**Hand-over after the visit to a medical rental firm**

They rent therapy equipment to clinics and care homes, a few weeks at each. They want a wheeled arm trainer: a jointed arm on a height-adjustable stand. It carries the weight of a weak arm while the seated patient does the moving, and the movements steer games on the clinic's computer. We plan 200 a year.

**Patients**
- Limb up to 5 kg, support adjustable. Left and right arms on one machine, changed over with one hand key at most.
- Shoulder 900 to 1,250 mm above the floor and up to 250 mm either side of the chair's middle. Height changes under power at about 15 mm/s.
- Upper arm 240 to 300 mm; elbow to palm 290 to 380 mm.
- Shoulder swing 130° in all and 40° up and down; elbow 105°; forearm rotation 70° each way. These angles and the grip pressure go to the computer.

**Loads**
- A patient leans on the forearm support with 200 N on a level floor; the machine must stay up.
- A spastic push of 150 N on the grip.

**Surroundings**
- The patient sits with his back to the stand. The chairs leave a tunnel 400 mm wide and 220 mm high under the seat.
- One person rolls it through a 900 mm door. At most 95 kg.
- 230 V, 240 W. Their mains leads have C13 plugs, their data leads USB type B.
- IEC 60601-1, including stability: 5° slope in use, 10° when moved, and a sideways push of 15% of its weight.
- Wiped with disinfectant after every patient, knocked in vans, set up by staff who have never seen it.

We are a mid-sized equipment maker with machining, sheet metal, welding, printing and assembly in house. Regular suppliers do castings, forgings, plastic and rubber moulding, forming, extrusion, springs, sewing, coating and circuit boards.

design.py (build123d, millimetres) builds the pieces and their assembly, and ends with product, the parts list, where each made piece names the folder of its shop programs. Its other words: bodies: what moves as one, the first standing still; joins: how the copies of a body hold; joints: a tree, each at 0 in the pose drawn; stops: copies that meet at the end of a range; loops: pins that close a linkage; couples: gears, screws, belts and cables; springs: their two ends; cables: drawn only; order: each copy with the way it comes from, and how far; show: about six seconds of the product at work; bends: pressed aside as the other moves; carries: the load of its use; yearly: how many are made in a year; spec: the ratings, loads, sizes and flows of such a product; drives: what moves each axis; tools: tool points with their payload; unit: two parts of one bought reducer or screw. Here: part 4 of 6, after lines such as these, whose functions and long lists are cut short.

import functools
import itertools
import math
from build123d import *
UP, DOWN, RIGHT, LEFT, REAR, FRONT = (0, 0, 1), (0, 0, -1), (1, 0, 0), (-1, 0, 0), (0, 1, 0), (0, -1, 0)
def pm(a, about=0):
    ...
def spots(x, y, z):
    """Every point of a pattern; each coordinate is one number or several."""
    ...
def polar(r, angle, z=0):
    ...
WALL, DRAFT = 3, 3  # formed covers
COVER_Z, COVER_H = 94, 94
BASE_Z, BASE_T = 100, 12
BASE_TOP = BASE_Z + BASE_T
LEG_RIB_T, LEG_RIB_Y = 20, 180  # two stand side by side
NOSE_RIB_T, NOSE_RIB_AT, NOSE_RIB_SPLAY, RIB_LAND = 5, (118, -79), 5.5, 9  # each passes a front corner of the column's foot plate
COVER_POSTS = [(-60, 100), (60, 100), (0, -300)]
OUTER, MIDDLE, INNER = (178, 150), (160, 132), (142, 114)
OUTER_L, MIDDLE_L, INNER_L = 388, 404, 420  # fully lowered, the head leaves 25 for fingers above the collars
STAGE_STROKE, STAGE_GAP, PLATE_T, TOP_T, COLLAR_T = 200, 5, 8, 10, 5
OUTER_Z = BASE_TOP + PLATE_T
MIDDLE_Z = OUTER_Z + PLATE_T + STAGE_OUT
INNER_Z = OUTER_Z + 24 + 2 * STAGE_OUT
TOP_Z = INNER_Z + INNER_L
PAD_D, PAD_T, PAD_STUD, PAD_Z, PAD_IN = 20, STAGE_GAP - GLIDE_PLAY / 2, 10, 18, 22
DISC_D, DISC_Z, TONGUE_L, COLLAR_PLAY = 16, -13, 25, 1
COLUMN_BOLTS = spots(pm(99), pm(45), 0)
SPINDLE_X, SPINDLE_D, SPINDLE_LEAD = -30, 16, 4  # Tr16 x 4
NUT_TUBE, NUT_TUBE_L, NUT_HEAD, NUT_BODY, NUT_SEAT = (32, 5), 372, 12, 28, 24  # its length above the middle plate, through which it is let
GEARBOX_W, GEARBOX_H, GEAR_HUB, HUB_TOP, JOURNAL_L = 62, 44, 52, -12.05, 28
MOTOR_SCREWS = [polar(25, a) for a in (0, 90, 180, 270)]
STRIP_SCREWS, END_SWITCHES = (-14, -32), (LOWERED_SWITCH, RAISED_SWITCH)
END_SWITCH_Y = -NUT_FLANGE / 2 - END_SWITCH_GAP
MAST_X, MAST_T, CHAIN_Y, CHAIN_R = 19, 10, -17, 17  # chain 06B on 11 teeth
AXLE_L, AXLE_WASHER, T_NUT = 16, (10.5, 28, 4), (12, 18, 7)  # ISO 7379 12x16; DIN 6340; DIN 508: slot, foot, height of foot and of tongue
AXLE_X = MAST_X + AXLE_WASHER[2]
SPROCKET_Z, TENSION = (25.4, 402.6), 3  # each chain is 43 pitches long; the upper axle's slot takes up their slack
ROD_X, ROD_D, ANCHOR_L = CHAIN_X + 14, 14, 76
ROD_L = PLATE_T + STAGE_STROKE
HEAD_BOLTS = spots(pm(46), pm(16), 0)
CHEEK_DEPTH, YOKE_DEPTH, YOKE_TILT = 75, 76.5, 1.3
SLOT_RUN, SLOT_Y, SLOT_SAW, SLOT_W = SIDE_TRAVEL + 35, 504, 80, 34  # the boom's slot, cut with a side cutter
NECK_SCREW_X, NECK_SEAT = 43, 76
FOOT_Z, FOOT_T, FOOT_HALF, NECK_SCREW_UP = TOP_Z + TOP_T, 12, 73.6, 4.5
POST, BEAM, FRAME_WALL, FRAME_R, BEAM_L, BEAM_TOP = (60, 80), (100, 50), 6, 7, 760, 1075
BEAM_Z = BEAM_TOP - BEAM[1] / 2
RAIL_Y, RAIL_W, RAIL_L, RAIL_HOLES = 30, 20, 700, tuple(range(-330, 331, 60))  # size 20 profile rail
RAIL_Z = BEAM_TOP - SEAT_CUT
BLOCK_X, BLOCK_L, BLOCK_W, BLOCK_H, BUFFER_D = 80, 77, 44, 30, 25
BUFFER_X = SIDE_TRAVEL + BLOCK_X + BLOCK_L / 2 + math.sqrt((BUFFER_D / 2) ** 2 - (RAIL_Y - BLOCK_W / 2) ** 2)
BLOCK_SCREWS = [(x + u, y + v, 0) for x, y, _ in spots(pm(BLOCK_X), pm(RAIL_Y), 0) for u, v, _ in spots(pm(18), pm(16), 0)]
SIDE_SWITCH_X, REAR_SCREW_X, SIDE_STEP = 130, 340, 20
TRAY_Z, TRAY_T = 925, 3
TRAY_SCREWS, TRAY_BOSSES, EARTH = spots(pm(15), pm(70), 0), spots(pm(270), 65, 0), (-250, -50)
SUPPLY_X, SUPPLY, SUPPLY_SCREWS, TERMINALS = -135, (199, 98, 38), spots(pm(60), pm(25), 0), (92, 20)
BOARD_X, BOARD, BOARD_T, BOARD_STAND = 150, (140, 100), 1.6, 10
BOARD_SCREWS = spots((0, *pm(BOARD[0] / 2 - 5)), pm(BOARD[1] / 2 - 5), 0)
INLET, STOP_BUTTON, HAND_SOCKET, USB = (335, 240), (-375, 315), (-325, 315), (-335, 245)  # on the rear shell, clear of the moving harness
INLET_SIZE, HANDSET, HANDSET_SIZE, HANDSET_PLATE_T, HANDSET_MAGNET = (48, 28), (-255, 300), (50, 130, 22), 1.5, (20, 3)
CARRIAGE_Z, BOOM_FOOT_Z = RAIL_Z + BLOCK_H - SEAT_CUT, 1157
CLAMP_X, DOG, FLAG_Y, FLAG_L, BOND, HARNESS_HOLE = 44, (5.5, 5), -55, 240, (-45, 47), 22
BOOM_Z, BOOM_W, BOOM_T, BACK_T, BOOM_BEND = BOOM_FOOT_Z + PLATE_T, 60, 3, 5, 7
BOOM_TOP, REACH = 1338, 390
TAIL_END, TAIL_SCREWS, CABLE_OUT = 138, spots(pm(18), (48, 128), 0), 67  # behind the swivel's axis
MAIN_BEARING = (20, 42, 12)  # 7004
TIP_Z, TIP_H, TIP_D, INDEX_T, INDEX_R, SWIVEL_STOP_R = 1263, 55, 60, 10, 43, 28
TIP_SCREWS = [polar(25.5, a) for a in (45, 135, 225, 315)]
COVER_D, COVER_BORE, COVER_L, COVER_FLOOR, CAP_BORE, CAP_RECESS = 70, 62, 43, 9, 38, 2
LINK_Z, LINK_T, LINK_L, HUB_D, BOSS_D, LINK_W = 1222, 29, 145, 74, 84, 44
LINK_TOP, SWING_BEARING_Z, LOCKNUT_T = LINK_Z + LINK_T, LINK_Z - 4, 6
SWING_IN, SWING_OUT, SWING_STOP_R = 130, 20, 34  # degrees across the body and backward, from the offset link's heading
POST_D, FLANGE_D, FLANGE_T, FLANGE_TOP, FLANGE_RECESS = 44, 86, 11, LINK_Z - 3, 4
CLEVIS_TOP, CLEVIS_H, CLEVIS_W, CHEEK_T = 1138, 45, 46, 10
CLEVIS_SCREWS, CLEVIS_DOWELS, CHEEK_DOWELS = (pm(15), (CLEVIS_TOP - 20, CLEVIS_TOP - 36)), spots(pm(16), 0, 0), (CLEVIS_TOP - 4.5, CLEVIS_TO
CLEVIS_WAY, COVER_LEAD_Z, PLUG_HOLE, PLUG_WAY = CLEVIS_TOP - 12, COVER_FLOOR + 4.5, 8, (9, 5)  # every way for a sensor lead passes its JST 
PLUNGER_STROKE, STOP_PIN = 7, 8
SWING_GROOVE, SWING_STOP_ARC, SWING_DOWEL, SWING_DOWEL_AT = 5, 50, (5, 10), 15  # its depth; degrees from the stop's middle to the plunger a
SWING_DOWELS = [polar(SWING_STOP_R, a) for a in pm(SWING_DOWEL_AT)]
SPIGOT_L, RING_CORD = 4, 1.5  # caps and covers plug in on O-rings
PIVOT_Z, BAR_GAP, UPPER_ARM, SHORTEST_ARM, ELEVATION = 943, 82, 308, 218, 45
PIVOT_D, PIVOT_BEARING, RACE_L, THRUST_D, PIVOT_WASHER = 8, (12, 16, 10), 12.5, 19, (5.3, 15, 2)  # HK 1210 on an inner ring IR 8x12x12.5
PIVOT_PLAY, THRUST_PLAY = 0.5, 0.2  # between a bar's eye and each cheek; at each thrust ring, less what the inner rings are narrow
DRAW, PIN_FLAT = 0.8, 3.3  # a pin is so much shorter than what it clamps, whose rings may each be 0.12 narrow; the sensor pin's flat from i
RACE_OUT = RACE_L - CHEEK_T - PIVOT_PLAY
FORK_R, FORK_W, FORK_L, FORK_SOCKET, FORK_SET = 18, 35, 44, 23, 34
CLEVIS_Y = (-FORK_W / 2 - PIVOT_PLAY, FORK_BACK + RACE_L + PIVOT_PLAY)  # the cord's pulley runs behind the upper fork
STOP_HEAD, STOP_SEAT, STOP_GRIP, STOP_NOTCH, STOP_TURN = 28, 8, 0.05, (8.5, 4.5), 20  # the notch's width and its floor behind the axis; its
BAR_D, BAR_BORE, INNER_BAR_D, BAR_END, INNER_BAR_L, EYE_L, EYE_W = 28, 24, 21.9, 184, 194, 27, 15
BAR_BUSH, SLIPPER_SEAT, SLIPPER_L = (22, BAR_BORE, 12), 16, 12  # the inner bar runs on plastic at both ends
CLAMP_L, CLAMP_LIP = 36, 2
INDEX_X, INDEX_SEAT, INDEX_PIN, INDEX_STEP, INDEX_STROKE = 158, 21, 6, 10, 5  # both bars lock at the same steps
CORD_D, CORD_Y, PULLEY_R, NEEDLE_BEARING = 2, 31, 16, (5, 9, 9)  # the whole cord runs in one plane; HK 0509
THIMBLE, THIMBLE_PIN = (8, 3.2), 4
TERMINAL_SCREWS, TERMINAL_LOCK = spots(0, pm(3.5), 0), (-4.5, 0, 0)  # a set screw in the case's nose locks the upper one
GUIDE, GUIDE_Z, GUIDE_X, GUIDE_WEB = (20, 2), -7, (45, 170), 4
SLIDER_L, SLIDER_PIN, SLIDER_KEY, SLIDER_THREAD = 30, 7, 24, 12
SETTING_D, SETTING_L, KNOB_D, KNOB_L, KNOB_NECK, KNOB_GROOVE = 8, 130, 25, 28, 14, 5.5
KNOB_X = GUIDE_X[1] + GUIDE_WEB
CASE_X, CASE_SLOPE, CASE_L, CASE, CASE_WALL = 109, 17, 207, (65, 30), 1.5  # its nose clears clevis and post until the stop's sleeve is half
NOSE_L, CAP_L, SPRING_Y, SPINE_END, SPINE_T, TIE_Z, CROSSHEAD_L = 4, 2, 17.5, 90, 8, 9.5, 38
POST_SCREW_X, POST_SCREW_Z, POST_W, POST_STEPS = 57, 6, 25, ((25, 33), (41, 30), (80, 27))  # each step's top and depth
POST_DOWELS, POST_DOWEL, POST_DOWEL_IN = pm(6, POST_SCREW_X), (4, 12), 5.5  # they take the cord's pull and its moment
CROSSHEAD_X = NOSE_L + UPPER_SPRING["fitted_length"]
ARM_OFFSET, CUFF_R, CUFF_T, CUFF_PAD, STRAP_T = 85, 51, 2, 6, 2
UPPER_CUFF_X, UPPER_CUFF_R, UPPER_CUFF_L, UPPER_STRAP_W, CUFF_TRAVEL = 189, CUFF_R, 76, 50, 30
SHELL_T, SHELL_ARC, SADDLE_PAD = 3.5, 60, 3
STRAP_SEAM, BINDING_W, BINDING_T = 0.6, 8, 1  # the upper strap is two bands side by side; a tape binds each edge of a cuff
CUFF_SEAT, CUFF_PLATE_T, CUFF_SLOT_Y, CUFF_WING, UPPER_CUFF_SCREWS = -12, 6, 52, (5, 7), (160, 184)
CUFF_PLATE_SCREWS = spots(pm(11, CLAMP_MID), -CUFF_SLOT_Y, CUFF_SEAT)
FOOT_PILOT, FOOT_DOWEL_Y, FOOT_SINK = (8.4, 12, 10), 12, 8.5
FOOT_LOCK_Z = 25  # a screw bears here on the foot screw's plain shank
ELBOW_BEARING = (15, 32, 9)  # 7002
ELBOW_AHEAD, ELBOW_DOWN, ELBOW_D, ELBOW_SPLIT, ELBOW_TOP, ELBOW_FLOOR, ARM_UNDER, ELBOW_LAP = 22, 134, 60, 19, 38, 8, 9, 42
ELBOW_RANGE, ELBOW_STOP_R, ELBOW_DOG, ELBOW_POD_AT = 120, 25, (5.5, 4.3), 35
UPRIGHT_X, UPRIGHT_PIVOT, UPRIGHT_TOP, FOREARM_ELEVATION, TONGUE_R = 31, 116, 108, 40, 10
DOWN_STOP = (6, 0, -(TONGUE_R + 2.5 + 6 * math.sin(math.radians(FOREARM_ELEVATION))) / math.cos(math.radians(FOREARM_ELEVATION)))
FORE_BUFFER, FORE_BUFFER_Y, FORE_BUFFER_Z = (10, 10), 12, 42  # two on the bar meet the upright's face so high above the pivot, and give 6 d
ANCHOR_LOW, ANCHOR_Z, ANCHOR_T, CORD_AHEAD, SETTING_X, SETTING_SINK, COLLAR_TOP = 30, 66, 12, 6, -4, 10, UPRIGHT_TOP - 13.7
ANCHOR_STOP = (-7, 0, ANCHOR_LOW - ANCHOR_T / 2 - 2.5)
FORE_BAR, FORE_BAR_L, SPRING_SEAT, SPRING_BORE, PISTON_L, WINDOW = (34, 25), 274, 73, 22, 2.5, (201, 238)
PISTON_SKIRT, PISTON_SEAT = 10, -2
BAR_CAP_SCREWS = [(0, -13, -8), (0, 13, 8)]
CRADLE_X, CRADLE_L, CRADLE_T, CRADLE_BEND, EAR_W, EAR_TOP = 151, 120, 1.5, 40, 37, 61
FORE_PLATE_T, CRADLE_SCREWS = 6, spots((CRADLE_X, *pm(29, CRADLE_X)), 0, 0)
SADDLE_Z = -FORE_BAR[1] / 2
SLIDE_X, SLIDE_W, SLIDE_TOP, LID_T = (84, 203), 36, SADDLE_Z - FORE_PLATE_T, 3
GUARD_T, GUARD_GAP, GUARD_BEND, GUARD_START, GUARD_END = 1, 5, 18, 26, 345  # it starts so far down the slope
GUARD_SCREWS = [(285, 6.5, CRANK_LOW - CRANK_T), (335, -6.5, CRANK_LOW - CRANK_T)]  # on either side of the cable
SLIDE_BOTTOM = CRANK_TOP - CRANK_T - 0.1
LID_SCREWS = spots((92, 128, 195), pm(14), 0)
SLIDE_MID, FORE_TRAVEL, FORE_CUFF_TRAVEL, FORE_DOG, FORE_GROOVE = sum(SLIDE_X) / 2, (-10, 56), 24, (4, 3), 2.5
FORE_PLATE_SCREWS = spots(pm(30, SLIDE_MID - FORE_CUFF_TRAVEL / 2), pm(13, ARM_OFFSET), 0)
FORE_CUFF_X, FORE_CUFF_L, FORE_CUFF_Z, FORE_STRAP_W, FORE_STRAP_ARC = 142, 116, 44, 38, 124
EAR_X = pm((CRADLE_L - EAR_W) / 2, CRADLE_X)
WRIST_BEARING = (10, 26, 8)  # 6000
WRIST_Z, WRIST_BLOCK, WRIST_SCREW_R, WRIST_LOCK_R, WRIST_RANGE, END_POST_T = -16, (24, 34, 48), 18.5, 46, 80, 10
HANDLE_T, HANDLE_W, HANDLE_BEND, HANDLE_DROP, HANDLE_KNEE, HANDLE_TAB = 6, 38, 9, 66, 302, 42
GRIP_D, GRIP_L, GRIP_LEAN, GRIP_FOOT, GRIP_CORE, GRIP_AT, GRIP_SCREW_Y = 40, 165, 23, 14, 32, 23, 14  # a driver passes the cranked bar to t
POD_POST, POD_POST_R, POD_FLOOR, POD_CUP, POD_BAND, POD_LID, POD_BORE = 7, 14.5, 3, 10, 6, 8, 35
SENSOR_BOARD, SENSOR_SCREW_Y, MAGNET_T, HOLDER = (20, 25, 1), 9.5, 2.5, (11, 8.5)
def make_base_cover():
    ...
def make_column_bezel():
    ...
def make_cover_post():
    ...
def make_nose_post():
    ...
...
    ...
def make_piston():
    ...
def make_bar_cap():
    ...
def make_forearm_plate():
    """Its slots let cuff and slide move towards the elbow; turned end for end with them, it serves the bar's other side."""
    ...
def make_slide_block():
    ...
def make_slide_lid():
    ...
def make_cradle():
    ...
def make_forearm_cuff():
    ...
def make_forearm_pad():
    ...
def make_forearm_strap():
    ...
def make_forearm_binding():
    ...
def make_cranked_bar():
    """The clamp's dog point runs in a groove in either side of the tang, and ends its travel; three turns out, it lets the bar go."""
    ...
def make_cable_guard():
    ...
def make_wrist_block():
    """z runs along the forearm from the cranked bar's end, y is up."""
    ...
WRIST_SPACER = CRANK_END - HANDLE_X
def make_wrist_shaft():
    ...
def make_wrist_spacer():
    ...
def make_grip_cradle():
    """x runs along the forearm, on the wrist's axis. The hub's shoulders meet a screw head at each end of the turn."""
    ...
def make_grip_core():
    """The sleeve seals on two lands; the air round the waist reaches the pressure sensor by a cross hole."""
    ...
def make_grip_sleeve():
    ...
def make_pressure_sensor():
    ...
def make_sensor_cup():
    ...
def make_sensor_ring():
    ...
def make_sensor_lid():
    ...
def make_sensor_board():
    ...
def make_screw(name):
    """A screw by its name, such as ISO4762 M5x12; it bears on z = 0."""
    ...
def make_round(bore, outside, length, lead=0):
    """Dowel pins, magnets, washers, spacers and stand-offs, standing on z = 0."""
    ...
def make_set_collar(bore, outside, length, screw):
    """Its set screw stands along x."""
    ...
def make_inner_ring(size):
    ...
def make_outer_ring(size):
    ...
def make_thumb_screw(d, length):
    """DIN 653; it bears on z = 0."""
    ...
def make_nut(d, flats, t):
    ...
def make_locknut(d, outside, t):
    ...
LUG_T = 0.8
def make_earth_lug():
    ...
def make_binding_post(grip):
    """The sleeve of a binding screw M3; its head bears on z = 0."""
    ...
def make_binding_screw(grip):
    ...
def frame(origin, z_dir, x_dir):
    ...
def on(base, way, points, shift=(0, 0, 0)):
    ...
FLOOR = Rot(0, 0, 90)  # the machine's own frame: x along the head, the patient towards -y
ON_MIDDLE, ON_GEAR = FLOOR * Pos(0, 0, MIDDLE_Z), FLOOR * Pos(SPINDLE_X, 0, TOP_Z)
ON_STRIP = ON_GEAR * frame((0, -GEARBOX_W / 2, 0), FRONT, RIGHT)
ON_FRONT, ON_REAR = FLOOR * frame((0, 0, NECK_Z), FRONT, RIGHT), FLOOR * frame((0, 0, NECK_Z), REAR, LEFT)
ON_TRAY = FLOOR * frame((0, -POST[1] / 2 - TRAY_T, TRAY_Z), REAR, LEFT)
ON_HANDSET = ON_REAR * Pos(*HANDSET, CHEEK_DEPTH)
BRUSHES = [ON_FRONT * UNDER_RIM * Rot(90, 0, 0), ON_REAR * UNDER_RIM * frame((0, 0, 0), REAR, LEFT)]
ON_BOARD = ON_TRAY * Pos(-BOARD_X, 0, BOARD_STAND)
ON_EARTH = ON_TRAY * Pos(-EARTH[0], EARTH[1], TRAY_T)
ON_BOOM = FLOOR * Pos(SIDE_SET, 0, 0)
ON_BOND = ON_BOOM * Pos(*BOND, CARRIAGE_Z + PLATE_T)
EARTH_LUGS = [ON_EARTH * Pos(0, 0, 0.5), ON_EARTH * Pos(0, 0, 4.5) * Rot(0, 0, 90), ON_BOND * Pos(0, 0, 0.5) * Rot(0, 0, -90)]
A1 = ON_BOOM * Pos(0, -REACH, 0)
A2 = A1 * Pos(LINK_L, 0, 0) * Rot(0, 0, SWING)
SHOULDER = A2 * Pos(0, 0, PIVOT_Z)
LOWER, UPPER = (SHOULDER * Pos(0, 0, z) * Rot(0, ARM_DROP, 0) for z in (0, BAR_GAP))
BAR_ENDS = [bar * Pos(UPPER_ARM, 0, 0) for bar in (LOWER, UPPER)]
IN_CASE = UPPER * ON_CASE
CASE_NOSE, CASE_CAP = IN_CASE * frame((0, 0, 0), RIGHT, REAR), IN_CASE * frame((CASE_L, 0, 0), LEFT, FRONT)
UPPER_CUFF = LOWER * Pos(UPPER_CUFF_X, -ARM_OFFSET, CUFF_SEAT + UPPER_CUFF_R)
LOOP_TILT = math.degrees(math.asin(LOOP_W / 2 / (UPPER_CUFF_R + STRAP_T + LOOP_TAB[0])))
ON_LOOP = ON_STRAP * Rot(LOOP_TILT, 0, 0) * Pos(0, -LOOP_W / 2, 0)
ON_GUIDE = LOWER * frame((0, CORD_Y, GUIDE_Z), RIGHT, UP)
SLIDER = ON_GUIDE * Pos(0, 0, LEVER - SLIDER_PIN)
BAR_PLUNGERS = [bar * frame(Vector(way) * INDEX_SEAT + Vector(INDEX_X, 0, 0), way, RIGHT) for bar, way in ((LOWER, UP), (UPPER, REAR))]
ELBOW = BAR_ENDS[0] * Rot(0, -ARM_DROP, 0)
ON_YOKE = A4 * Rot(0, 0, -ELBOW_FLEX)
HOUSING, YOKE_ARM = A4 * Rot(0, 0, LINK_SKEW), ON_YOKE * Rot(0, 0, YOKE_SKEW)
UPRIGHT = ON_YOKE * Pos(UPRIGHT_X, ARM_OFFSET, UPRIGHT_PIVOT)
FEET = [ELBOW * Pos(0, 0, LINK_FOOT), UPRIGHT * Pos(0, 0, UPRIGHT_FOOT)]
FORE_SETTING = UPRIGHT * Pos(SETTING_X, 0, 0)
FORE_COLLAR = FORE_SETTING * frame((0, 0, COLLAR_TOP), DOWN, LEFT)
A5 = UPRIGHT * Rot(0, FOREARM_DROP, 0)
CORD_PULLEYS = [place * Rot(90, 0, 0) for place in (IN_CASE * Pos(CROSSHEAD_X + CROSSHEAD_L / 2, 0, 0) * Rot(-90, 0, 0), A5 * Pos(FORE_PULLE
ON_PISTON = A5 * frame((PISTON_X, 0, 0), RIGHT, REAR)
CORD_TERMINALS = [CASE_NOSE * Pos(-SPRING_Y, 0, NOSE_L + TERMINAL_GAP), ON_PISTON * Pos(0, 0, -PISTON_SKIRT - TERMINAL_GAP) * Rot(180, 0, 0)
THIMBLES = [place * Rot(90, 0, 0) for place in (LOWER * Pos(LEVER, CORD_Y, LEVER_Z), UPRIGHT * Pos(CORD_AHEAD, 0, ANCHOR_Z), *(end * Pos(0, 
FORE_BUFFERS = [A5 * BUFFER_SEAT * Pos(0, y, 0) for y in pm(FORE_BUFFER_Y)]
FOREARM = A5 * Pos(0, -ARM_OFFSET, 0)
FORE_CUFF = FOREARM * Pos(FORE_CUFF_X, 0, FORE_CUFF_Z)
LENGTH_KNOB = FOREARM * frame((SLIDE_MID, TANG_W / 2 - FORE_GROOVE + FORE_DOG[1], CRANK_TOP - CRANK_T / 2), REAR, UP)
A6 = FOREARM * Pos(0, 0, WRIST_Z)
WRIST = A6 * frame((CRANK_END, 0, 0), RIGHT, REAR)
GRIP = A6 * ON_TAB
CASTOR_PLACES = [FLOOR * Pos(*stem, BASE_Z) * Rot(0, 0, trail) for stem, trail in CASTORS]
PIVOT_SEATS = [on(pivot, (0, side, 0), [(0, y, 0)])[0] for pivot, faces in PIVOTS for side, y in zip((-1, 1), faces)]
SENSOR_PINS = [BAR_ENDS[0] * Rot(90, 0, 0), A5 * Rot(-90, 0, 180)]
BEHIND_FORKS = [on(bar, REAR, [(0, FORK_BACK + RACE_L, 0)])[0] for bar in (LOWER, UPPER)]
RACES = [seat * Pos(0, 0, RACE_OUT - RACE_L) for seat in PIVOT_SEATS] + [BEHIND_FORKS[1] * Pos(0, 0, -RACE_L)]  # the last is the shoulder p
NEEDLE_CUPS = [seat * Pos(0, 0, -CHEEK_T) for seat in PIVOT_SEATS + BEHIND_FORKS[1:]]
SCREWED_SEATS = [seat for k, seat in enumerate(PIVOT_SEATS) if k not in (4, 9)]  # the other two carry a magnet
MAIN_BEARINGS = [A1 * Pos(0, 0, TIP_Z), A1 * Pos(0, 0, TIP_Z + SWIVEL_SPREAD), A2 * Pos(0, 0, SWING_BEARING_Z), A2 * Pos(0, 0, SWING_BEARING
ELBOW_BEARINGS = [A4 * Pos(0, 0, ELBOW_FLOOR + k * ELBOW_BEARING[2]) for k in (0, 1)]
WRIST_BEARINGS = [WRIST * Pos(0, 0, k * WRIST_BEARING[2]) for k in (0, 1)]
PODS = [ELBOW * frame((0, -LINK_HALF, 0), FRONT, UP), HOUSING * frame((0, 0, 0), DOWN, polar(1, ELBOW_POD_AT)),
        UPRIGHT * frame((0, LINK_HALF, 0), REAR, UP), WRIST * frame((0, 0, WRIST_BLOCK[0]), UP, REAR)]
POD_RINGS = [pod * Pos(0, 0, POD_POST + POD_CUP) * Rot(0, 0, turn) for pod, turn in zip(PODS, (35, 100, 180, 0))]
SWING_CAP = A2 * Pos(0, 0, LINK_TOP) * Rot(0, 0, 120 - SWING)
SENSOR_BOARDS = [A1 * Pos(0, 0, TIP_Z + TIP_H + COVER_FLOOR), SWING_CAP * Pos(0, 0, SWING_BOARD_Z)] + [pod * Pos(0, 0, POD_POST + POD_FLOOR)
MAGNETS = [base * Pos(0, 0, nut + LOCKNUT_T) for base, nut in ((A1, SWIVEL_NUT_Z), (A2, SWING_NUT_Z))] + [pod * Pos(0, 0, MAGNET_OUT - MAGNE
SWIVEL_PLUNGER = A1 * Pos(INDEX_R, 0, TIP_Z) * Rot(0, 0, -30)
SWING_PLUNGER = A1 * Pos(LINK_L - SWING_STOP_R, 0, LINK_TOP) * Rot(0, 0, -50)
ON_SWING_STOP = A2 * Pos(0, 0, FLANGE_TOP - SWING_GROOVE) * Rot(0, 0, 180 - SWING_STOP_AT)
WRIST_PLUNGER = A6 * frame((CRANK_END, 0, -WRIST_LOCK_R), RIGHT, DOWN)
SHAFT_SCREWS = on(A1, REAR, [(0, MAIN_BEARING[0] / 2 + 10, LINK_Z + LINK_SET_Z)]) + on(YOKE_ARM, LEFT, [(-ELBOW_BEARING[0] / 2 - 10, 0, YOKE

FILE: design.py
CAPS = [A1 * Pos(0, 0, TIP_Z + TIP_H + COVER_L), A1 * Pos(0, 0, LINK_Z) * Rot(180, 0, 0), ON_YOKE * Pos(0, 0, ELBOW_TOP)]
CHEEKS = [SHOULDER * frame((0, y, 0), (0, side, 0), (-side, 0, 0)) for side, y in zip((-1, 1), CLEVIS_Y)]
ON_STOP = CHEEKS[0] * Pos(0, BAR_GAP / 2, 0) * Rot(180, 0, -STOP_TURN)
ANCHORS = [FLOOR * Pos(ROD_X, CHAIN_Y + CHAIN_R, OUTER_Z + ROD_L), FLOOR * Pos(ROD_X, CHAIN_Y - CHAIN_R, TOP_Z - ROD_L) * Rot(180, 0, 0)]
SPROCKETS = on(ON_MIDDLE, RIGHT, spots(AXLE_X, CHAIN_Y, SPROCKET_Z))

if __name__ == "__main__":
    screw = make_screw
    castor, tyre, pad, tube_screw = make_castor(), make_castor_tyre(), make_glide_pad(), screw("ISO10642 M5x20")
    leg_rib, nose_rib, cover_post, shell_boss = make_leg_rib(), make_nose_rib(), make_cover_post(), make_shell_boss()
    tie_rod, anchor, sprocket, axle, switch = make_tie_rod(), make_chain_anchor(), make_sprocket(), make_shoulder_screw(), make_proximity_switch()
    rail, rail_block, buffer, panel_nut, boom_side = make_rail(), make_rail_block(), make_buffer(BUFFER_D, 20, 6, 18), make_nut(22.2, 27, 5), make_boom_side()
    cheek, fork, glide_disc, brush, thrust_ring, thimble = make_cheek(), make_fork(), make_glide_disc(), make_brush_strip(), make_thrust_ring(), make_thimble()
    outer_bar, inner_bar, slipper, upper_spring = make_outer_bar(), make_inner_bar(), make_bar_slipper(), make_upper_spring()
    race, needle_cup = make_round(PIVOT_D, PIVOT_BEARING[0], RACE_L, 0.3), make_round(PIVOT_BEARING[0] + 0.04, *PIVOT_BEARING[1:], 0.3)
    bar_plunger, bar_plunger_pin, loop_tab = make_bar_plunger(), make_bar_plunger_pin(), make_loop_tab()
    shoulder_pin, sensor_pin, locknut = make_shoulder_pin(), make_sensor_pin(), make_locknut(20, 32, LOCKNUT_T)
    cup, band, lid, sensor_board = make_sensor_cup(), make_sensor_ring(), make_sensor_lid(), make_sensor_board()
    fore_strap, holder, cuff_post, cuff_post_screw = make_forearm_strap(), make_magnet_holder(), make_binding_post(CUFF_T + CRADLE_T), make_binding_screw(CUFF_T + CRADLE_T)
    terminal, upper_pad = make_cord_terminal(), make_upper_pad()
    upper_strap, strap_tail, upper_binding, fore_binding = make_upper_strap(), make_strap_tail(), make_upper_binding(), make_forearm_binding()
    assembly = Compound(children=[
        FLOOR * Pos(0, 0, BASE_Z) * make_base_plate(),  # Base plate-1
        *[FLOOR * frame(p, FRONT, RIGHT) * leg_rib for p in spots(0, pm(LEG_RIB_T / 2, LEG_RIB_Y), BASE_TOP)],  # Leg rib
        *[FLOOR * Pos(x, NOSE_RIB_AT[1], BASE_TOP) * Rot(0, 0, -splay) * Plane.YZ.location * nose_rib for x, splay in zip(pm(NOSE_RIB_AT[0]), pm(NOSE_RIB_SPLAY))],  # Nose rib
        *[place * castor for place in CASTOR_PLACES],  # Castor
        *[seat * tyre for place in CASTOR_PLACES for way in (FRONT, REAR) for seat in on(place, way, [(AXLE[0], 0, AXLE[1])])],  # Castor tyre
        FLOOR * Pos(0, 0, COVER_Z) * make_base_cover(),  # Base cover-1
        FLOOR * Pos(0, 0, COVER_Z + COVER_H) * make_column_bezel(),  # Column bezel-1
        *[FLOOR * Pos(*p, BASE_TOP) * cover_post for p in COVER_POSTS[:2]],  # Cover post
        FLOOR * Pos(*COVER_POSTS[2], BASE_TOP) * make_nose_post(),  # Nose post-1
        *[seat * screw("TAPPING 4.8x25") for seat in on(FLOOR, DOWN, COVER_POSTS, (0, 0, BASE_Z))],  # Cover screw

        FLOOR * Pos(0, 0, BASE_TOP) * make_foot_plate(),  # Foot plate-1
        *[seat * screw("ISO4762 M8x20") for seat in on(FLOOR, UP, COLUMN_BOLTS, (0, 0, OUTER_Z))],  # Column bolt
        FLOOR * Pos(0, 0, OUTER_Z) * make_outer_tube(),  # Outer tube-1
        FLOOR * Pos(0, 0, OUTER_Z + OUTER_L) * make_outer_collar(),  # Outer collar-1
        FLOOR * Pos(0, 0, MIDDLE_Z - PLATE_T) * make_middle_plate(),  # Middle plate-1
        ON_MIDDLE * make_middle_tube(),  # Middle tube-1
        FLOOR * Pos(0, 0, MIDDLE_Z + MIDDLE_L) * make_middle_collar(),  # Middle collar-1
        FLOOR * Pos(0, 0, INNER_Z) * make_inner_tube(),  # Inner tube-1
        FLOOR * Pos(0, 0, TOP_Z) * make_top_plate(),  # Top plate-1
        *[seat * tube_screw for seat in on(FLOOR, DOWN, ports(OUTER), (0, 0, BASE_TOP)) + on(FLOOR, DOWN, ports(MIDDLE), (0, 0, MIDDLE_Z - PLATE_T)) + on(FLOOR, UP, ports(INNER), (0, 0, FOOT_Z))],  # Tube screw
        *[seat * screw("ISO7380 M5x12") for size, z in ((OUTER, OUTER_Z + OUTER_L), (MIDDLE, MIDDLE_Z + MIDDLE_L)) for seat in on(FLOOR, UP, ports(size), (0, 0, z + COLLAR_T - 3))],  # Collar screw
        *[FLOOR * Pos(0, 0, z) * seat * pad for size, z in ((MIDDLE, MIDDLE_Z), (INNER, INNER_Z)) for seat in pad_seats(size)],  # Glide pad
        *[FLOOR * Pos(0, 0, z) * seat * Pos(0, 0, STAGE_GAP - PAD_T) * glide_disc for size, z in ((MIDDLE, OUTER_Z + OUTER_L), (INNER, MIDDLE_Z + MIDDLE_L)) for seat in pad_seats(size, DISC_Z)],  # Glide disc
        ON_MIDDLE * Pos(SPINDLE_X, 0, 0) * make_nut_tube(),  # Nut tube-1
        ON_MIDDLE * Pos(SPINDLE_X, 0, NUT_TUBE_L) * make_spindle_nut(),  # Spindle nut-1
        ON_MIDDLE * frame((SPINDLE_X - NUT_TUBE[0] / 2, 0, NUT_TUBE_L - NUT_BODY / 2), LEFT, UP) * screw("ISO4026 M4x6"),  # Nut key-1
        ON_GEAR * Pos(0, 0, -GEAR_HUB) * make_spindle(),  # Spindle-1
        ON_GEAR * make_gear_motor(),  # Gear motor-1
        ON_GEAR * make_gear_motor_output(),  # Gear motor output-1
        ON_GEAR * Pos(0, 0, HUB_TOP) * screw("ISO4762 M6x20"),  # Spindle screw-1
        *[seat * screw("ISO10642 M6x20") for seat in on(ON_GEAR, UP, MOTOR_SCREWS, (0, 0, TOP_T))],  # Motor screw
        ON_STRIP * make_switch_strip(),  # Switch strip-1
        *[seat * screw("ISO7380 M4x10") for seat in on(ON_STRIP, UP, spots(0, STRIP_SCREWS, 3))],  # Strip screw
        *[seat * switch for seat in on(ON_GEAR, REAR, spots(0, END_SWITCH_Y, END_SWITCHES)) + on(FLOOR, FRONT, [(SIDE_SWITCH_X, FLAG_Y + 1.5, BEAM_Z)])],  # Proximity switch
        *[seat * make_nut(8, 13, 3) for seat in on(ON_GEAR, REAR, spots(0, -GEARBOX_W / 2, END_SWITCHES)) + on(FLOOR, FRONT, [(SIDE_SWITCH_X, -BEAM[0] / 2, BEAM_Z)])],  # Switch nut
        FLOOR * Pos(SIDE_SWITCH_X, 0, BEAM_TOP - BEAM[1]) * make_grommet(4, 14, FRAME_WALL),  # Beam grommet-1
        ON_MIDDLE * frame((MAST_X - MAST_T, CHAIN_Y, 0), RIGHT, REAR) * make_chain_mast(),  # Chain mast-1
        *[seat * sprocket for seat in SPROCKETS],  # Sprocket
        *[seat * axle for seat in SPROCKETS],  # Sprocket axle
        *[seat * Pos(0, 0, -AXLE_WASHER[2]) * make_round(*AXLE_WASHER) for seat in SPROCKETS],  # Axle washer
        ON_MIDDLE * frame((MAST_X - MAST_T, CHAIN_Y, SPROCKET_Z[1]), RIGHT, REAR) * make_t_nut(),  # Axle nut-1
        *[place * anchor for place in ANCHORS],  # Chain anchor
        *[place * Pos(0, 0, -ROD_L) * tie_rod for place in ANCHORS],  # Tie rod
        *[place * Pos(0, 0, ANCHOR_L) * screw("ISO4762 M8x90") for place in ANCHORS],  # Anchor screw
        *[on(place, DOWN, [(0, 0, -ROD_L - t)])[0] * screw("ISO10642 M8x20") for place, t in zip(ANCHORS, (PLATE_T, TOP_T))],  # Rod screw

        FLOOR * Pos(0, 0, FOOT_Z) * make_head_foot(),  # Head foot-1
        *[seat * screw("ISO4762 M8x20") for seat in on(FLOOR, UP, HEAD_BOLTS, (0, 0, FOOT_Z + FOOT_T))],  # Head bolt
        FLOOR * Pos(0, 0, FOOT_Z + FOOT_T) * make_head_post(),  # Head post-1
        FLOOR * Pos(0, 0, BEAM_Z) * make_beam(),  # Beam-1
        *[FLOOR * Pos(0, y, RAIL_Z) * rail for y in pm(RAIL_Y)],  # Rail
        *[seat * screw("ISO4762 M5x16") for seat in on(FLOOR, UP, spots(RAIL_HOLES, pm(RAIL_Y), RAIL_Z + 9))],  # Rail screw
        *[FLOOR * Pos(x, 0, BEAM_TOP) * buffer for x in pm(BUFFER_X)],  # Buffer
        ON_TRAY * make_tray(),  # Tray-1
        *[seat * screw("ISO7380 M5x10") for seat in on(ON_TRAY, DOWN, TRAY_SCREWS)],  # Tray screw
        ON_TRAY * Pos(-SUPPLY_X, 0, TRAY_T) * make_power_supply(),  # Power supply-1
        *[seat * screw("ISO7380 M3x6") for seat in on(ON_TRAY, DOWN, SUPPLY_SCREWS, (-SUPPLY_X, 0, 0))],  # Supply screw
        on(ON_EARTH, DOWN, [(0, 0, -TRAY_T)])[0] * screw("ISO7380 M4x14"),  # Earth stud-1
        *[place * make_round(4.3, 8, 0.5) for place in (ON_EARTH, ON_BOND)],  # Earth lock washer

        *[place * make_earth_lug() for place in EARTH_LUGS],  # Earth lug
        *[place * Pos(0, 0, LUG_T) * make_nut(4, 7, 3.2) for place in EARTH_LUGS[:2]],  # Earth nut
        EARTH_LUGS[2] * Pos(0, 0, LUG_T) * screw("ISO7380 M4x8"),  # Bond screw-1
        *[seat * make_round(3, 4.2, BOARD_STAND) for seat in on(ON_TRAY, UP, BOARD_SCREWS, (-BOARD_X, 0, 0))],  # Stand off
        ON_BOARD * make_main_board(),  # Main board-1
        *[seat * screw("ISO7380 M3x6") for seat in on(ON_BOARD, UP, BOARD_SCREWS, (0, 0, BOARD_T))],  # Main board screw
        ON_FRONT * make_front_shell(),  # Front shell-1
        ON_REAR * make_rear_shell(),  # Rear shell-1
        *[place * brush for place in BRUSHES],  # Brush strip
        *[seat * shell_boss for seat in on(ON_TRAY, DOWN, TRAY_BOSSES)],  # Shell boss
        *[seat * screw("TAPPING 4.8x19") for seat in on(ON_TRAY, UP, TRAY_BOSSES, (0, 0, TRAY_T))],  # Boss screw
        *[seat * screw("ISO7380 M5x12") for side in (-1, 1) for seat in on(FLOOR, (0, side, 0), spots(pm(NECK_SCREW_X), side * NECK_SEAT, FOOT_Z + NECK_SCREW_UP))],  # Neck screw
        *[seat * make_round(5.3, 12, CHEEK_DEPTH - WALL - BEAM[0] / 2) for seat in on(FLOOR, REAR, spots(pm(REAR_SCREW_X), BEAM[0] / 2, BEAM_Z))],  # Shell spacer
        *[seat * screw("ISO7380 M5x30") for seat in on(FLOOR, REAR, spots(pm(REAR_SCREW_X), CHEEK_DEPTH, BEAM_Z))],  # Rear screw
        ON_REAR * Pos(*INLET, CHEEK_DEPTH) * make_mains_inlet(),  # Mains inlet-1
        ON_HANDSET * make_handset_plate(),  # Handset plate-1
        ON_HANDSET * Pos(0, 0, HANDSET_PLATE_T) * make_handset(),  # Handset-1
        ON_HANDSET * Pos(0, 0, HANDSET_PLATE_T) * make_round(0, *HANDSET_MAGNET, 0.2),  # Handset magnet-1
        ON_REAR * Pos(*HAND_SOCKET, CHEEK_DEPTH) * make_panel_socket((10, 10, 5)),  # Handset socket-1
        ON_REAR * Pos(*STOP_BUTTON, CHEEK_DEPTH) * make_stop_button(),  # Stop button-1
        ON_REAR * Pos(*USB, CHEEK_DEPTH) * make_panel_socket((8.6, 7.8, 1)),  # USB socket-1
        *[seat * panel_nut for seat in on(ON_REAR, DOWN, [STOP_BUTTON, USB, HAND_SOCKET], (0, 0, CHEEK_DEPTH - WALL))],  # Panel nut

        *[ON_BOOM * Pos(*p) * rail_block for p in spots(pm(BLOCK_X), pm(RAIL_Y), RAIL_Z)],  # Rail block
        ON_BOOM * Pos(0, 0, CARRIAGE_Z) * make_carriage_plate(),  # Carriage plate-1
        *[seat * screw("ISO4762 M5x14") for seat in on(ON_BOOM, UP, BLOCK_SCREWS, (0, 0, CARRIAGE_Z + PLATE_T))],  # Block screw
        ON_BOOM * make_side_flag(),  # Side flag-1
        ON_BOOM * Pos(0, 0, CARRIAGE_Z + PLATE_T) * make_boom_neck(),  # Boom neck-1
        on(ON_BOOM, FRONT, [(0, SLOT_W / 2 - 2, BOOM_FOOT_Z - BOOM_NECK_L / 2)])[0] * make_grommet(18, HARNESS_HOLE, BOOM_T),  # Neck grommet-1
        ON_BOOM * Pos(0, 0, BOOM_FOOT_Z) * make_boom_foot(),  # Boom foot-1
        *[ON_BOOM * Pos(x, 0, 0) * boom_side for x in (-BOOM_W / 2, BOOM_W / 2 - BOOM_T)],  # Boom side
        ON_BOOM * make_boom_back(),  # Boom back-1
        ON_BOOM * make_boom_belly(),  # Boom belly-1
        A1 * Pos(0, CABLE_OUT, BOOM_TOP - BOOM_W) * make_cable_sleeve(),  # Cable sleeve-1
        ON_BOOM * Pos(CLAMP_X, 0, BEAM_TOP) * make_knob_screw(8, 95, DOG),  # Side clamp-1

        A1 * Pos(0, 0, TIP_Z) * make_tip_housing(),  # Tip housing-1
        *[seat * screw("ISO7380 M6x16") for seat in on(A1, UP, TAIL_SCREWS, (0, 0, BOOM_TOP))],  # Tail screw
        A1 * Pos(0, 0, TIP_Z - INDEX_T) * make_index_plate(),  # Index plate-1
        *[seat * screw("ISO10642 M4x20") for seat in on(A1, DOWN, TIP_SCREWS, (0, 0, TIP_Z - INDEX_T))],  # Index screw
        A1 * Pos(*polar(SWIVEL_STOP_R, 90, TIP_Z - 16)) * make_round(0, STOP_PIN, 16, 0.4),  # Swivel stop-1
        *[place * make_outer_ring(MAIN_BEARING) for place in MAIN_BEARINGS],  # Main bearing outer
        *[place * make_inner_ring(MAIN_BEARING) for place in MAIN_BEARINGS],  # Main bearing inner
        A1 * Pos(0, 0, TIP_Z + MAIN_BEARING[2]) * make_bearing_spacer(),  # Bearing spacer-1
        A1 * Pos(0, 0, TIP_Z + MAIN_BEARING[2]) * make_inner_spacer(),  # Inner spacer-1
        A1 * Pos(0, 0, LINK_TOP) * make_swivel_spacer(),  # Swivel spacer-1
        A1 * Pos(0, 0, LINK_Z + HUB_RECESS) * make_swivel_shaft(),  # Swivel shaft-1
        *[seat * screw("ISO4026 M4x10") for seat in SHAFT_SCREWS],  # Shaft screw
        *[base * Pos(0, 0, z) * locknut for base, z in ((A1, SWIVEL_NUT_Z), (A2, SWING_NUT_Z))],  # Locknut
        A1 * Pos(0, 0, TIP_Z + TIP_H) * make_sensor_cover(),  # Sensor cover-1
        *[seat * screw("ISO4762 M4x16") for seat in on(A1, UP, TIP_SCREWS, (0, 0, TIP_Z + TIP_H + COVER_FLOOR))],  # Tip screw
        CAPS[0] * make_top_cap(),  # Top cap-1
        CAPS[0] * Pos(0, 0, -SPIGOT_L / 2) * make_o_ring(COVER_BORE),  # Top cap seal-1
        on(A1, FRONT, [(0, COVER_D / 2 - 0.3, TIP_Z + TIP_H + COVER_LEAD_Z)])[0] * make_round(3.2, PLUG_HOLE + 0.04, 3.6),  # Cable bush-1
        SWIVEL_PLUNGER * make_plunger(STOP_PIN, 36, INDEX_T),  # Swivel plunger-1
        SWIVEL_PLUNGER * make_plunger_pin(STOP_PIN, 36, INDEX_T, 0),  # Swivel plunger pin-1
        A1 * Pos(0, 0, LINK_Z) * make_offset_link(),  # Offset link-1
        CAPS[1] * make_hub_cap(),  # Hub cap-1
        *[place * Pos(0, 0, -SPIGOT_L / 2) * make_o_ring(CAP_BORE) for place in CAPS[1:]],  # Cap seal
        SWING_PLUNGER * make_plunger(STOP_PIN, 33, LINK_T),  # Swing plunger-1
        SWING_PLUNGER * make_plunger_pin(STOP_PIN, 33, LINK_T, 22),  # Swing plunger pin-1
        SWING_CAP * make_swing_cap(),  # Swing cap-1
        on(A1, REAR, [(LINK_L, CAP_SEAT + 10, LINK_Z + CAP_SET_Z)])[0] * screw("ISO4026 M4x10"),  # Swing cap screw-1

        A2 * Pos(0, 0, CLEVIS_TOP - CLEVIS_H) * make_swing_shaft(),  # Swing shaft-1
        A2 * Pos(0, 0, FLANGE_TOP - FLANGE_RECESS) * make_swing_spacer(),  # Swing spacer-1
        A2 * Pos(0, 0, CLEVIS_TOP) * make_shoulder_post(),  # Shoulder post-1
        ON_SWING_STOP * make_swing_stop(),  # Swing stop-1
        *[seat * make_round(0, *SWING_DOWEL, 0.4) for seat in on(ON_SWING_STOP, DOWN, SWING_DOWELS, (0, 0, SWING_GROOVE))],  # Swing stop dowel
        on(ON_SWING_STOP, DOWN, [(SWING_STOP_R, 0, SWING_GROOVE - FLANGE_T)])[0] * make_thumb_screw(5, 12),  # Swing stop screw-1
        A2 * Pos(0, 0, CLEVIS_TOP) * make_clevis_block(),  # Clevis block-1
        *[seat * make_round(0, 6, 16, 0.4) for seat in on(A2, UP, CLEVIS_DOWELS, (0, 0, CLEVIS_TOP - 8))],  # Post dowel
        *[seat * make_round(0, 4, 12, 0.4) for place in CHEEKS for seat in on(place, UP, spots(0, CHEEK_DOWELS, -6), (0, -PIVOT_Z, 0))],  # Cheek dowel
        *[place * cheek for place in CHEEKS],  # Cheek
        *[seat * screw("ISO4762 M5x16") for place in CHEEKS for seat in on(place, UP, spots(*CLEVIS_SCREWS, CHEEK_T - 4.5), (0, -PIVOT_Z, 0))],  # Cheek screw
        ON_STOP * make_stop_stud(),  # Stop stud-1
        ON_STOP * make_stop_bush(),  # Stop bush-1
        ON_STOP * make_stop_sleeve(),  # Stop sleeve-1

        *[place * needle_cup for place in NEEDLE_CUPS],  # Pivot bearing outer
        *[place * race for place in RACES],  # Pivot bearing inner
        *[seat * Pos(0, 0, THRUST_PLAY / 2) * thrust_ring for seat in PIVOT_SEATS],  # Thrust ring
        BEHIND_FORKS[0] * Pos(0, 0, -RACE_L) * make_pivot_spacer(),  # Pivot spacer-1
        *[seat * Pos(0, 0, RACE_OUT) * make_round(*PIVOT_WASHER) for seat in SCREWED_SEATS],  # Pivot washer
        *[seat * Pos(0, 0, RACE_OUT + PIVOT_WASHER[2]) * screw("ISO7380 M5x12") for seat in SCREWED_SEATS],  # Pivot screw
        *[bar * Rot(-90, 0, 0) * shoulder_pin for bar in (LOWER, UPPER)],  # Shoulder pin
        BAR_ENDS[1] * Rot(90, 0, 0) * make_elbow_pin(),  # Elbow pin-1
        *[place * sensor_pin for place in SENSOR_PINS],  # Sensor pin
        *[on(place, RIGHT, [(PIN_FLAT + 6, 0, 0)])[0] * screw("ISO4026 M4x6") for place in SENSOR_PINS],  # Sensor pin screw
        *[bar * fork for bar in (LOWER, UPPER)],  # Fork
        *[bar * frame((FORK_SET, 0, -FORK_R), DOWN, RIGHT) * screw("ISO4026 M4x4") for bar in (LOWER, UPPER)],  # Set screw
        on(UPPER, REAR, [(0, CORD_Y, 0)])[0] * make_shoulder_pulley(),  # Shoulder pulley-1
        *[bar * outer_bar for bar in (LOWER, UPPER)],  # Outer bar
        *[end * inner_bar for end in BAR_ENDS],  # Inner bar
        *[end * frame((-INNER_BAR_L, 0, 0), RIGHT, UP) * slipper for end in BAR_ENDS],  # Bar slipper
        *[bar * frame((BAR_END - CLAMP_LIP, 0, 0), LEFT, UP) * make_round(*BAR_BUSH, 0.3) for bar in (LOWER, UPPER)],  # Bar bush
        LOWER * make_cuff_clamp(),  # Cuff clamp-1
        UPPER * make_spring_post(),  # Spring post-1
        *[place * bar_plunger for place in BAR_PLUNGERS],  # Bar plunger
        *[place * bar_plunger_pin for place in BAR_PLUNGERS],  # Bar plunger pin
        *[on(bar, DOWN, [(INDEX_X, 0, -FORK_R)])[0] * screw("ISO7380 M4x10") for bar in (LOWER, UPPER)],  # Bar stop screw
        LOWER * Pos(0, CORD_Y, GUIDE_Z) * make_lever_guide(),  # Lever guide-1
        SLIDER * make_lever_slider(),  # Lever slider-1
        on(SLIDER, RIGHT, [(SETTING_D / 2 + 6, 0, SLIDER_KEY)])[0] * screw("ISO4026 M4x6"),  # Slider key-1
        *[place * thimble for place in THIMBLES],  # Thimble
        *[place * Pos(0, 0, -6) * make_round(0, THIMBLE_PIN, 12, 0.4) for place in THIMBLES],  # Thimble pin
        SLIDER * Pos(0, 0, SLIDER_L - SLIDER_THREAD + SETTING_L) * screw("ISO4762 M8x130"),  # Upper setting screw-1
        ON_GUIDE * Pos(0, 0, KNOB_X) * make_support_knob(),  # Support knob-1
        on(ON_GUIDE, LEFT, [(-KNOB_NECK / 2 - 5, 0, KNOB_X + KNOB_GROOVE)])[0] * screw("ISO4026 M3x6"),  # Knob keeper-1
        LOWER * Pos(0, 0, CUFF_SEAT - CUFF_PLATE_T) * make_cuff_plate(),  # Cuff plate-1
        *[seat * make_thumb_screw(5, 12) for seat in on(LOWER, DOWN, CUFF_PLATE_SCREWS, (0, 0, -CUFF_PLATE_T))],  # Cuff plate screw
        UPPER_CUFF * make_upper_cuff(),  # Upper cuff-1
        UPPER_CUFF * make_cuff_shell(),  # Cuff shell-1
        UPPER_CUFF * make_saddle_pad(),  # Saddle pad-1
        *[UPPER_CUFF * Rot(a, 0, 0) * upper_pad for a in pm((CUFF_ARC - UPPER_PAD[3]) / 2)],  # Upper pad
        *[UPPER_CUFF * Pos(x, 0, 0) * Rot(180, 0, 0) * upper_strap for x in pm((UPPER_STRAP[2] + STRAP_SEAM) / 2)],  # Upper strap
        *[UPPER_CUFF * Pos(x, 0, 0) * Rot(180, 0, 0) * upper_binding for x in pm((UPPER_CUFF_L - BINDING_W) / 2)],  # Upper binding
        *[UPPER_CUFF * Pos(x, 0, 0) * Rot(180 + LOOP_AT - LOOP_TILT - TAIL_ARC / 2 + 2, 0, 0) * strap_tail for x in pm((STRAP_TAIL[2] + STRAP_SEAM) / 2)],  # Strap tail
        *[ON_LOOP * Pos(0, y, 0) * Rot(-y / LOOP_W * 2 * LOOP_TILT, 0, 0) * loop_tab for y in pm(LOOP_W / 2)],  # Loop tab
        ON_LOOP * make_strap_loop(),  # Strap loop-1
        *[seat * screw("ISO10642 M5x12") for seat in on(LOWER, UP, spots(UPPER_CUFF_SCREWS, -ARM_OFFSET, CUFF_SEAT + CUFF_T + SHELL_T))],  # Cuff screw
        IN_CASE * make_spring_case(),  # Spring case-1
        IN_CASE * make_case_spine(),  # Case spine-1
        IN_CASE * Pos(POST_SCREW_X, 0, POST_SCREW_Z) * screw("ISO4762 M5x30"),  # Case screw-1
        *[seat * make_round(0, *POST_DOWEL, 0.4) for seat in on(IN_CASE, UP, spots(POST_DOWELS, 0, -CASE[1] / 2 - POST_DOWEL_IN))],  # Case dowel
        *[place * terminal for place in CORD_TERMINALS],  # Cord terminal
        *[seat * screw("ISO10642 M3x16") for seat in on(CASE_NOSE, DOWN, TERMINAL_SCREWS, CORD_RUNS[0])],  # Upper cord screw
        on(CORD_TERMINALS[0], DOWN, [TERMINAL_LOCK], (0, 0, -10))[0] * screw("ISO4026 M3x10"),  # Cord lock screw-1
        CASE_NOSE * make_case_nose(),  # Case nose-1
        CASE_CAP * make_case_cap(),  # Case cap-1
        *[seat * screw("ISO10642 M4x16") for seat in on(CASE_NOSE, DOWN, TIES)],  # Nose screw
        *[seat * screw("ISO4762 M4x130") for seat in on(CASE_CAP, DOWN, TIES)],  # Tie screw
        *[seat * upper_spring for seat in on(CASE_NOSE, UP, CORD_RUNS, (0, 0, NOSE_L))],  # Upper spring

        CASE_NOSE * Pos(0, 0, CROSSHEAD_X) * make_crosshead(),  # Crosshead-1
        CORD_PULLEYS[0] * Pos(0, 0, -7) * make_round(0, 5, 14, 0.4),  # Crosshead pin-1
        on(CORD_PULLEYS[0], FRONT, [(0, 8 - CASE[0] / 2, 0)])[0] * make_round(0, 5, 8, 0.4),  # Window pin-1
        CORD_PULLEYS[0] * make_crosshead_pulley(),  # Crosshead pulley-1
        CORD_PULLEYS[1] * make_cord_pulley(),  # Cord pulley-1
        *[place * Pos(0, 0, -NEEDLE_BEARING[2] / 2) * make_round(*NEEDLE_BEARING, 0.3) for place in CORD_PULLEYS],  # Needle bearing

        ELBOW * make_elbow_link(),  # Elbow link-1
        HOUSING * make_elbow_housing(),  # Elbow housing-1
        *[on(foot, DOWN, [(0, 0, ARM_UNDER + FOOT_SINK - ELBOW_TOP)])[0] * screw("ISO4762 M8x40") for foot in FEET],  # Foot screw
        on(HOUSING, LEFT, [(-20, LINK_REACH, FOOT_LOCK_Z)])[0] * screw("ISO4762 M8x16"),  # Foot lock screw-1
        *[foot * Pos(0, 0, -FOOT_PILOT[2] / 2) * make_round(*FOOT_PILOT, 0.3) for foot in FEET],  # Foot pilot
        *[foot * Pos(0, FOOT_DOWEL_Y, -6) * make_round(0, 5, 16, 0.4) for foot in FEET],  # Foot dowel
        HOUSING * Pos(0, ELBOW_STOP_R, ELBOW_SPLIT) * make_elbow_stop(),  # Elbow stop-1
        *[place * make_outer_ring(ELBOW_BEARING) for place in ELBOW_BEARINGS],  # Elbow bearing outer
        *[place * make_inner_ring(ELBOW_BEARING) for place in ELBOW_BEARINGS],  # Elbow bearing inner
        ON_YOKE * make_elbow_shaft(),  # Elbow shaft-1
        YOKE_ARM * make_elbow_yoke(),  # Elbow yoke-1
        ON_YOKE * Pos(0, 0, ELBOW_TOP - CAP_RECESS) * make_locknut(15, 25, 5),  # Elbow locknut-1
        CAPS[2] * make_elbow_cap(),  # Elbow cap-1
        UPRIGHT * make_upright(),  # Upright-1
        *[seat * make_round(0, 5, 32, 0.4) for seat in on(UPRIGHT, FRONT, [DOWN_STOP, ANCHOR_STOP], (0, LINK_HALF, 0))],  # Forearm stop
        UPRIGHT * Pos(0, 0, ANCHOR_Z) * make_cord_anchor(),  # Cord anchor-1
        FORE_SETTING * Pos(0, 0, UPRIGHT_TOP - SETTING_SINK) * screw("ISO4762 M8x70"),  # Forearm setting screw-1
        FORE_COLLAR * make_set_collar(8, 14, 8, 3),  # Forearm setting collar-1
        on(FORE_COLLAR, RIGHT, [(7, 0, 4)])[0] * screw("ISO4026 M3x3"),  # Collar set screw-1

        A5 * make_forearm_bar(),  # Forearm bar-1
        CORD_PULLEYS[1] * Pos(0, 0, -12) * make_round(0, 5, 24, 0.4),  # Pulley pin-1
        A5 * frame((SPRING_SEAT, 0, 0), RIGHT, REAR) * make_forearm_spring(),  # Forearm spring-1
        ON_PISTON * make_piston(),  # Piston-1
        *[seat * screw("ISO4762 M3x20") for seat in on(ON_PISTON, UP, TERMINAL_SCREWS, (0, 0, PISTON_SEAT))],  # Forearm cord screw
        *[seat * make_buffer(*FORE_BUFFER, 4, 6) for seat in FORE_BUFFERS],  # Forearm buffer
        A5 * frame((FORE_BAR_L, 0, 0), RIGHT, REAR) * make_bar_cap(),  # Bar cap-1
        *[seat * screw("ISO7380 M3x8") for seat in on(A5, RIGHT, BAR_CAP_SCREWS, (FORE_BAR_L + 2, 0, 0))],  # Bar cap screw
        FOREARM * Pos(0, 0, SLIDE_TOP) * make_forearm_plate(),  # Forearm plate-1
        *[seat * make_thumb_screw(4, 12) for seat in on(FOREARM, DOWN, FORE_PLATE_SCREWS, (0, 0, SLIDE_TOP))],  # Plate screw
        FOREARM * make_slide_block(),  # Slide block-1
        FOREARM * Pos(0, 0, SLIDE_BOTTOM - LID_T) * make_slide_lid(),  # Slide lid-1
        *[seat * screw("ISO7380 M4x10") for seat in on(FOREARM, DOWN, LID_SCREWS, (0, 0, SLIDE_BOTTOM - LID_T))],  # Lid screw
        LENGTH_KNOB * make_knob_screw(6, 12, FORE_DOG),  # Length clamp-1
        FOREARM * Pos(CRADLE_X, 0, 0) * make_cradle(),  # Cradle-1
        *[seat * screw("ISO7380 M4x14") for seat in on(FOREARM, UP, CRADLE_SCREWS, (0, 0, SADDLE_Z + CRADLE_T))],  # Cradle screw
        FORE_CUFF * make_forearm_cuff(),  # Forearm cuff-1
        FORE_CUFF * make_forearm_pad(),  # Forearm pad-1
        *[FORE_CUFF * Pos(x, 0, 0) * Rot(180, 0, 0) * fore_strap for x in pm(FORE_STRAP_W / 2 + 1)],  # Forearm strap
        *[FORE_CUFF * Pos(x, 0, 0) * Rot(180, 0, 0) * fore_binding for x in pm((FORE_CUFF_L - BINDING_W) / 2)],  # Forearm binding
        *[seat * cuff_post for side in (-1, 1) for seat in on(FOREARM, (0, -side, 0), spots(EAR_X, side * (CUFF_R - CUFF_T), FORE_CUFF_Z))],  # Cuff post
        *[seat * cuff_post_screw for side in (-1, 1) for seat in on(FOREARM, (0, side, 0), spots(EAR_X, side * (CUFF_R + CRADLE_T), FORE_CUFF_Z))],  # Cuff post screw

        FOREARM * make_cranked_bar(),  # Cranked bar-1
        *[seat * make_round(3.2, 6, GUARD_GAP) for seat in on(FOREARM, DOWN, GUARD_SCREWS)],  # Guard spacer
        FOREARM * make_cable_guard(),  # Cable guard-1
        *[seat * screw("ISO7380 M3x12") for seat in on(FOREARM, DOWN, GUARD_SCREWS, (0, 0, -GUARD_GAP - GUARD_T))],  # Guard screw
        WRIST * make_wrist_block(),  # Wrist block-1
        on(WRIST, DOWN, [(0, WRIST_SCREW_R, -END_POST_T)])[0] * screw("ISO4762 M4x20"),  # Wrist stop screw-1
        on(WRIST, DOWN, [(0, -WRIST_SCREW_R, -END_POST_T)])[0] * screw("ISO10642 M4x20"),  # Wrist block screw-1
        *[place * make_outer_ring(WRIST_BEARING) for place in WRIST_BEARINGS],  # Wrist bearing outer
        *[place * make_inner_ring(WRIST_BEARING) for place in WRIST_BEARINGS],  # Wrist bearing inner
        WRIST_PLUNGER * make_plunger(6, 24, END_POST_T),  # Wrist plunger-1
        WRIST_PLUNGER * make_plunger_pin(6, 24, END_POST_T, 0, -15),  # Wrist plunger pin-1
        WRIST * make_wrist_shaft(),  # Wrist shaft-1
        WRIST * Pos(0, 0, -WRIST_SPACER) * make_wrist_spacer(),  # Wrist spacer-1
        A6 * make_grip_cradle(),  # Grip cradle-1
        WRIST * Pos(0, 0, -WRIST_SPACER - HANDLE_T - PIVOT_WASHER[2]) * make_round(*PIVOT_WASHER),  # Wrist washer-1
        on(WRIST, DOWN, [(0, 0, -WRIST_SPACER - HANDLE_T - PIVOT_WASHER[2])])[0] * screw("ISO7380 M5x12"),  # Wrist screw-1
        GRIP * make_grip_core(),  # Grip core-1
        GRIP * Pos(0, 0, GRIP_FOOT) * make_grip_sleeve(),  # Grip sleeve-1
        GRIP * Pos(0, 0, 24) * make_pressure_sensor(),  # Pressure sensor-1
        *[seat * screw("ISO7380 M4x16") for seat in on(GRIP, DOWN, spots(0, pm(GRIP_SCREW_Y), -HANDLE_T))],  # Grip screw

        *[pod * Pos(x, 0, 0) * make_round(3.2, 6, POD_POST) for pod in PODS for x in pm(POD_POST_R)],  # Pod post
        *[pod * Pos(0, 0, POD_POST) * cup for pod in PODS],  # Sensor cup
        *[pod * Pos(x, 0, POD_POST + POD_FLOOR) * screw("ISO7380 M3x14") for pod in PODS for x in pm(POD_POST_R)],  # Pod screw
        *[place * band for place in POD_RINGS],  # Sensor ring
        *[place * Pos(0, 0, z) * make_o_ring(POD_BORE) for place in POD_RINGS for z in pm((POD_BAND + SPIGOT_L) / 2, POD_BAND / 2)],  # Pod seal
        *[place * Pos(0, 0, POD_BAND) * lid for place in POD_RINGS],  # Sensor lid
        *[place * sensor_board for place in SENSOR_BOARDS],  # Sensor board
        *[place * Pos(0, y, SENSOR_BOARD[2]) * screw("ISO4762 M2x4") for place in SENSOR_BOARDS[:1] + SENSOR_BOARDS[2:] for y in pm(SENSOR_SCREW_Y)],  # Sensor screw
        *[seat * screw("TAPPING 2.2x6.5") for seat in on(SENSOR_BOARDS[1], DOWN, spots(0, pm(SENSOR_SCREW_Y), 0))],  # Cap screw
        *[place * make_round(0, 6, MAGNET_T, 0.2) for place in MAGNETS],  # Magnet
        *[MAGNETS[k] * Pos(0, 0, MAGNET_T) * holder for k in (0, 1, 3, 5)],  # Magnet holder
    ])


# ================================================================ product
ALUMINIUM, STRONG_ALUMINIUM, STEEL, STAINLESS, ACETAL = "aluminium 6061-T6", "aluminium 7075-T6", "mild steel S235", "stainless steel 304", "acetal (POM)"
SHAFT_STEEL = "stainless steel 420"  # bar bought quenched and tempered, yield 600 MPa
SATIN, WHITE, GREY, BLACK, COVER_WHITE = "aluminium", "#ececec paint", "grey paint", "black plastic", "#e4e4e4 plastic"


def made(material, finish, *names, **more):
    return {name: {"folder": name.lower().replace(" ", "_"), "material": material, "finish": finish, **more} for name in names}
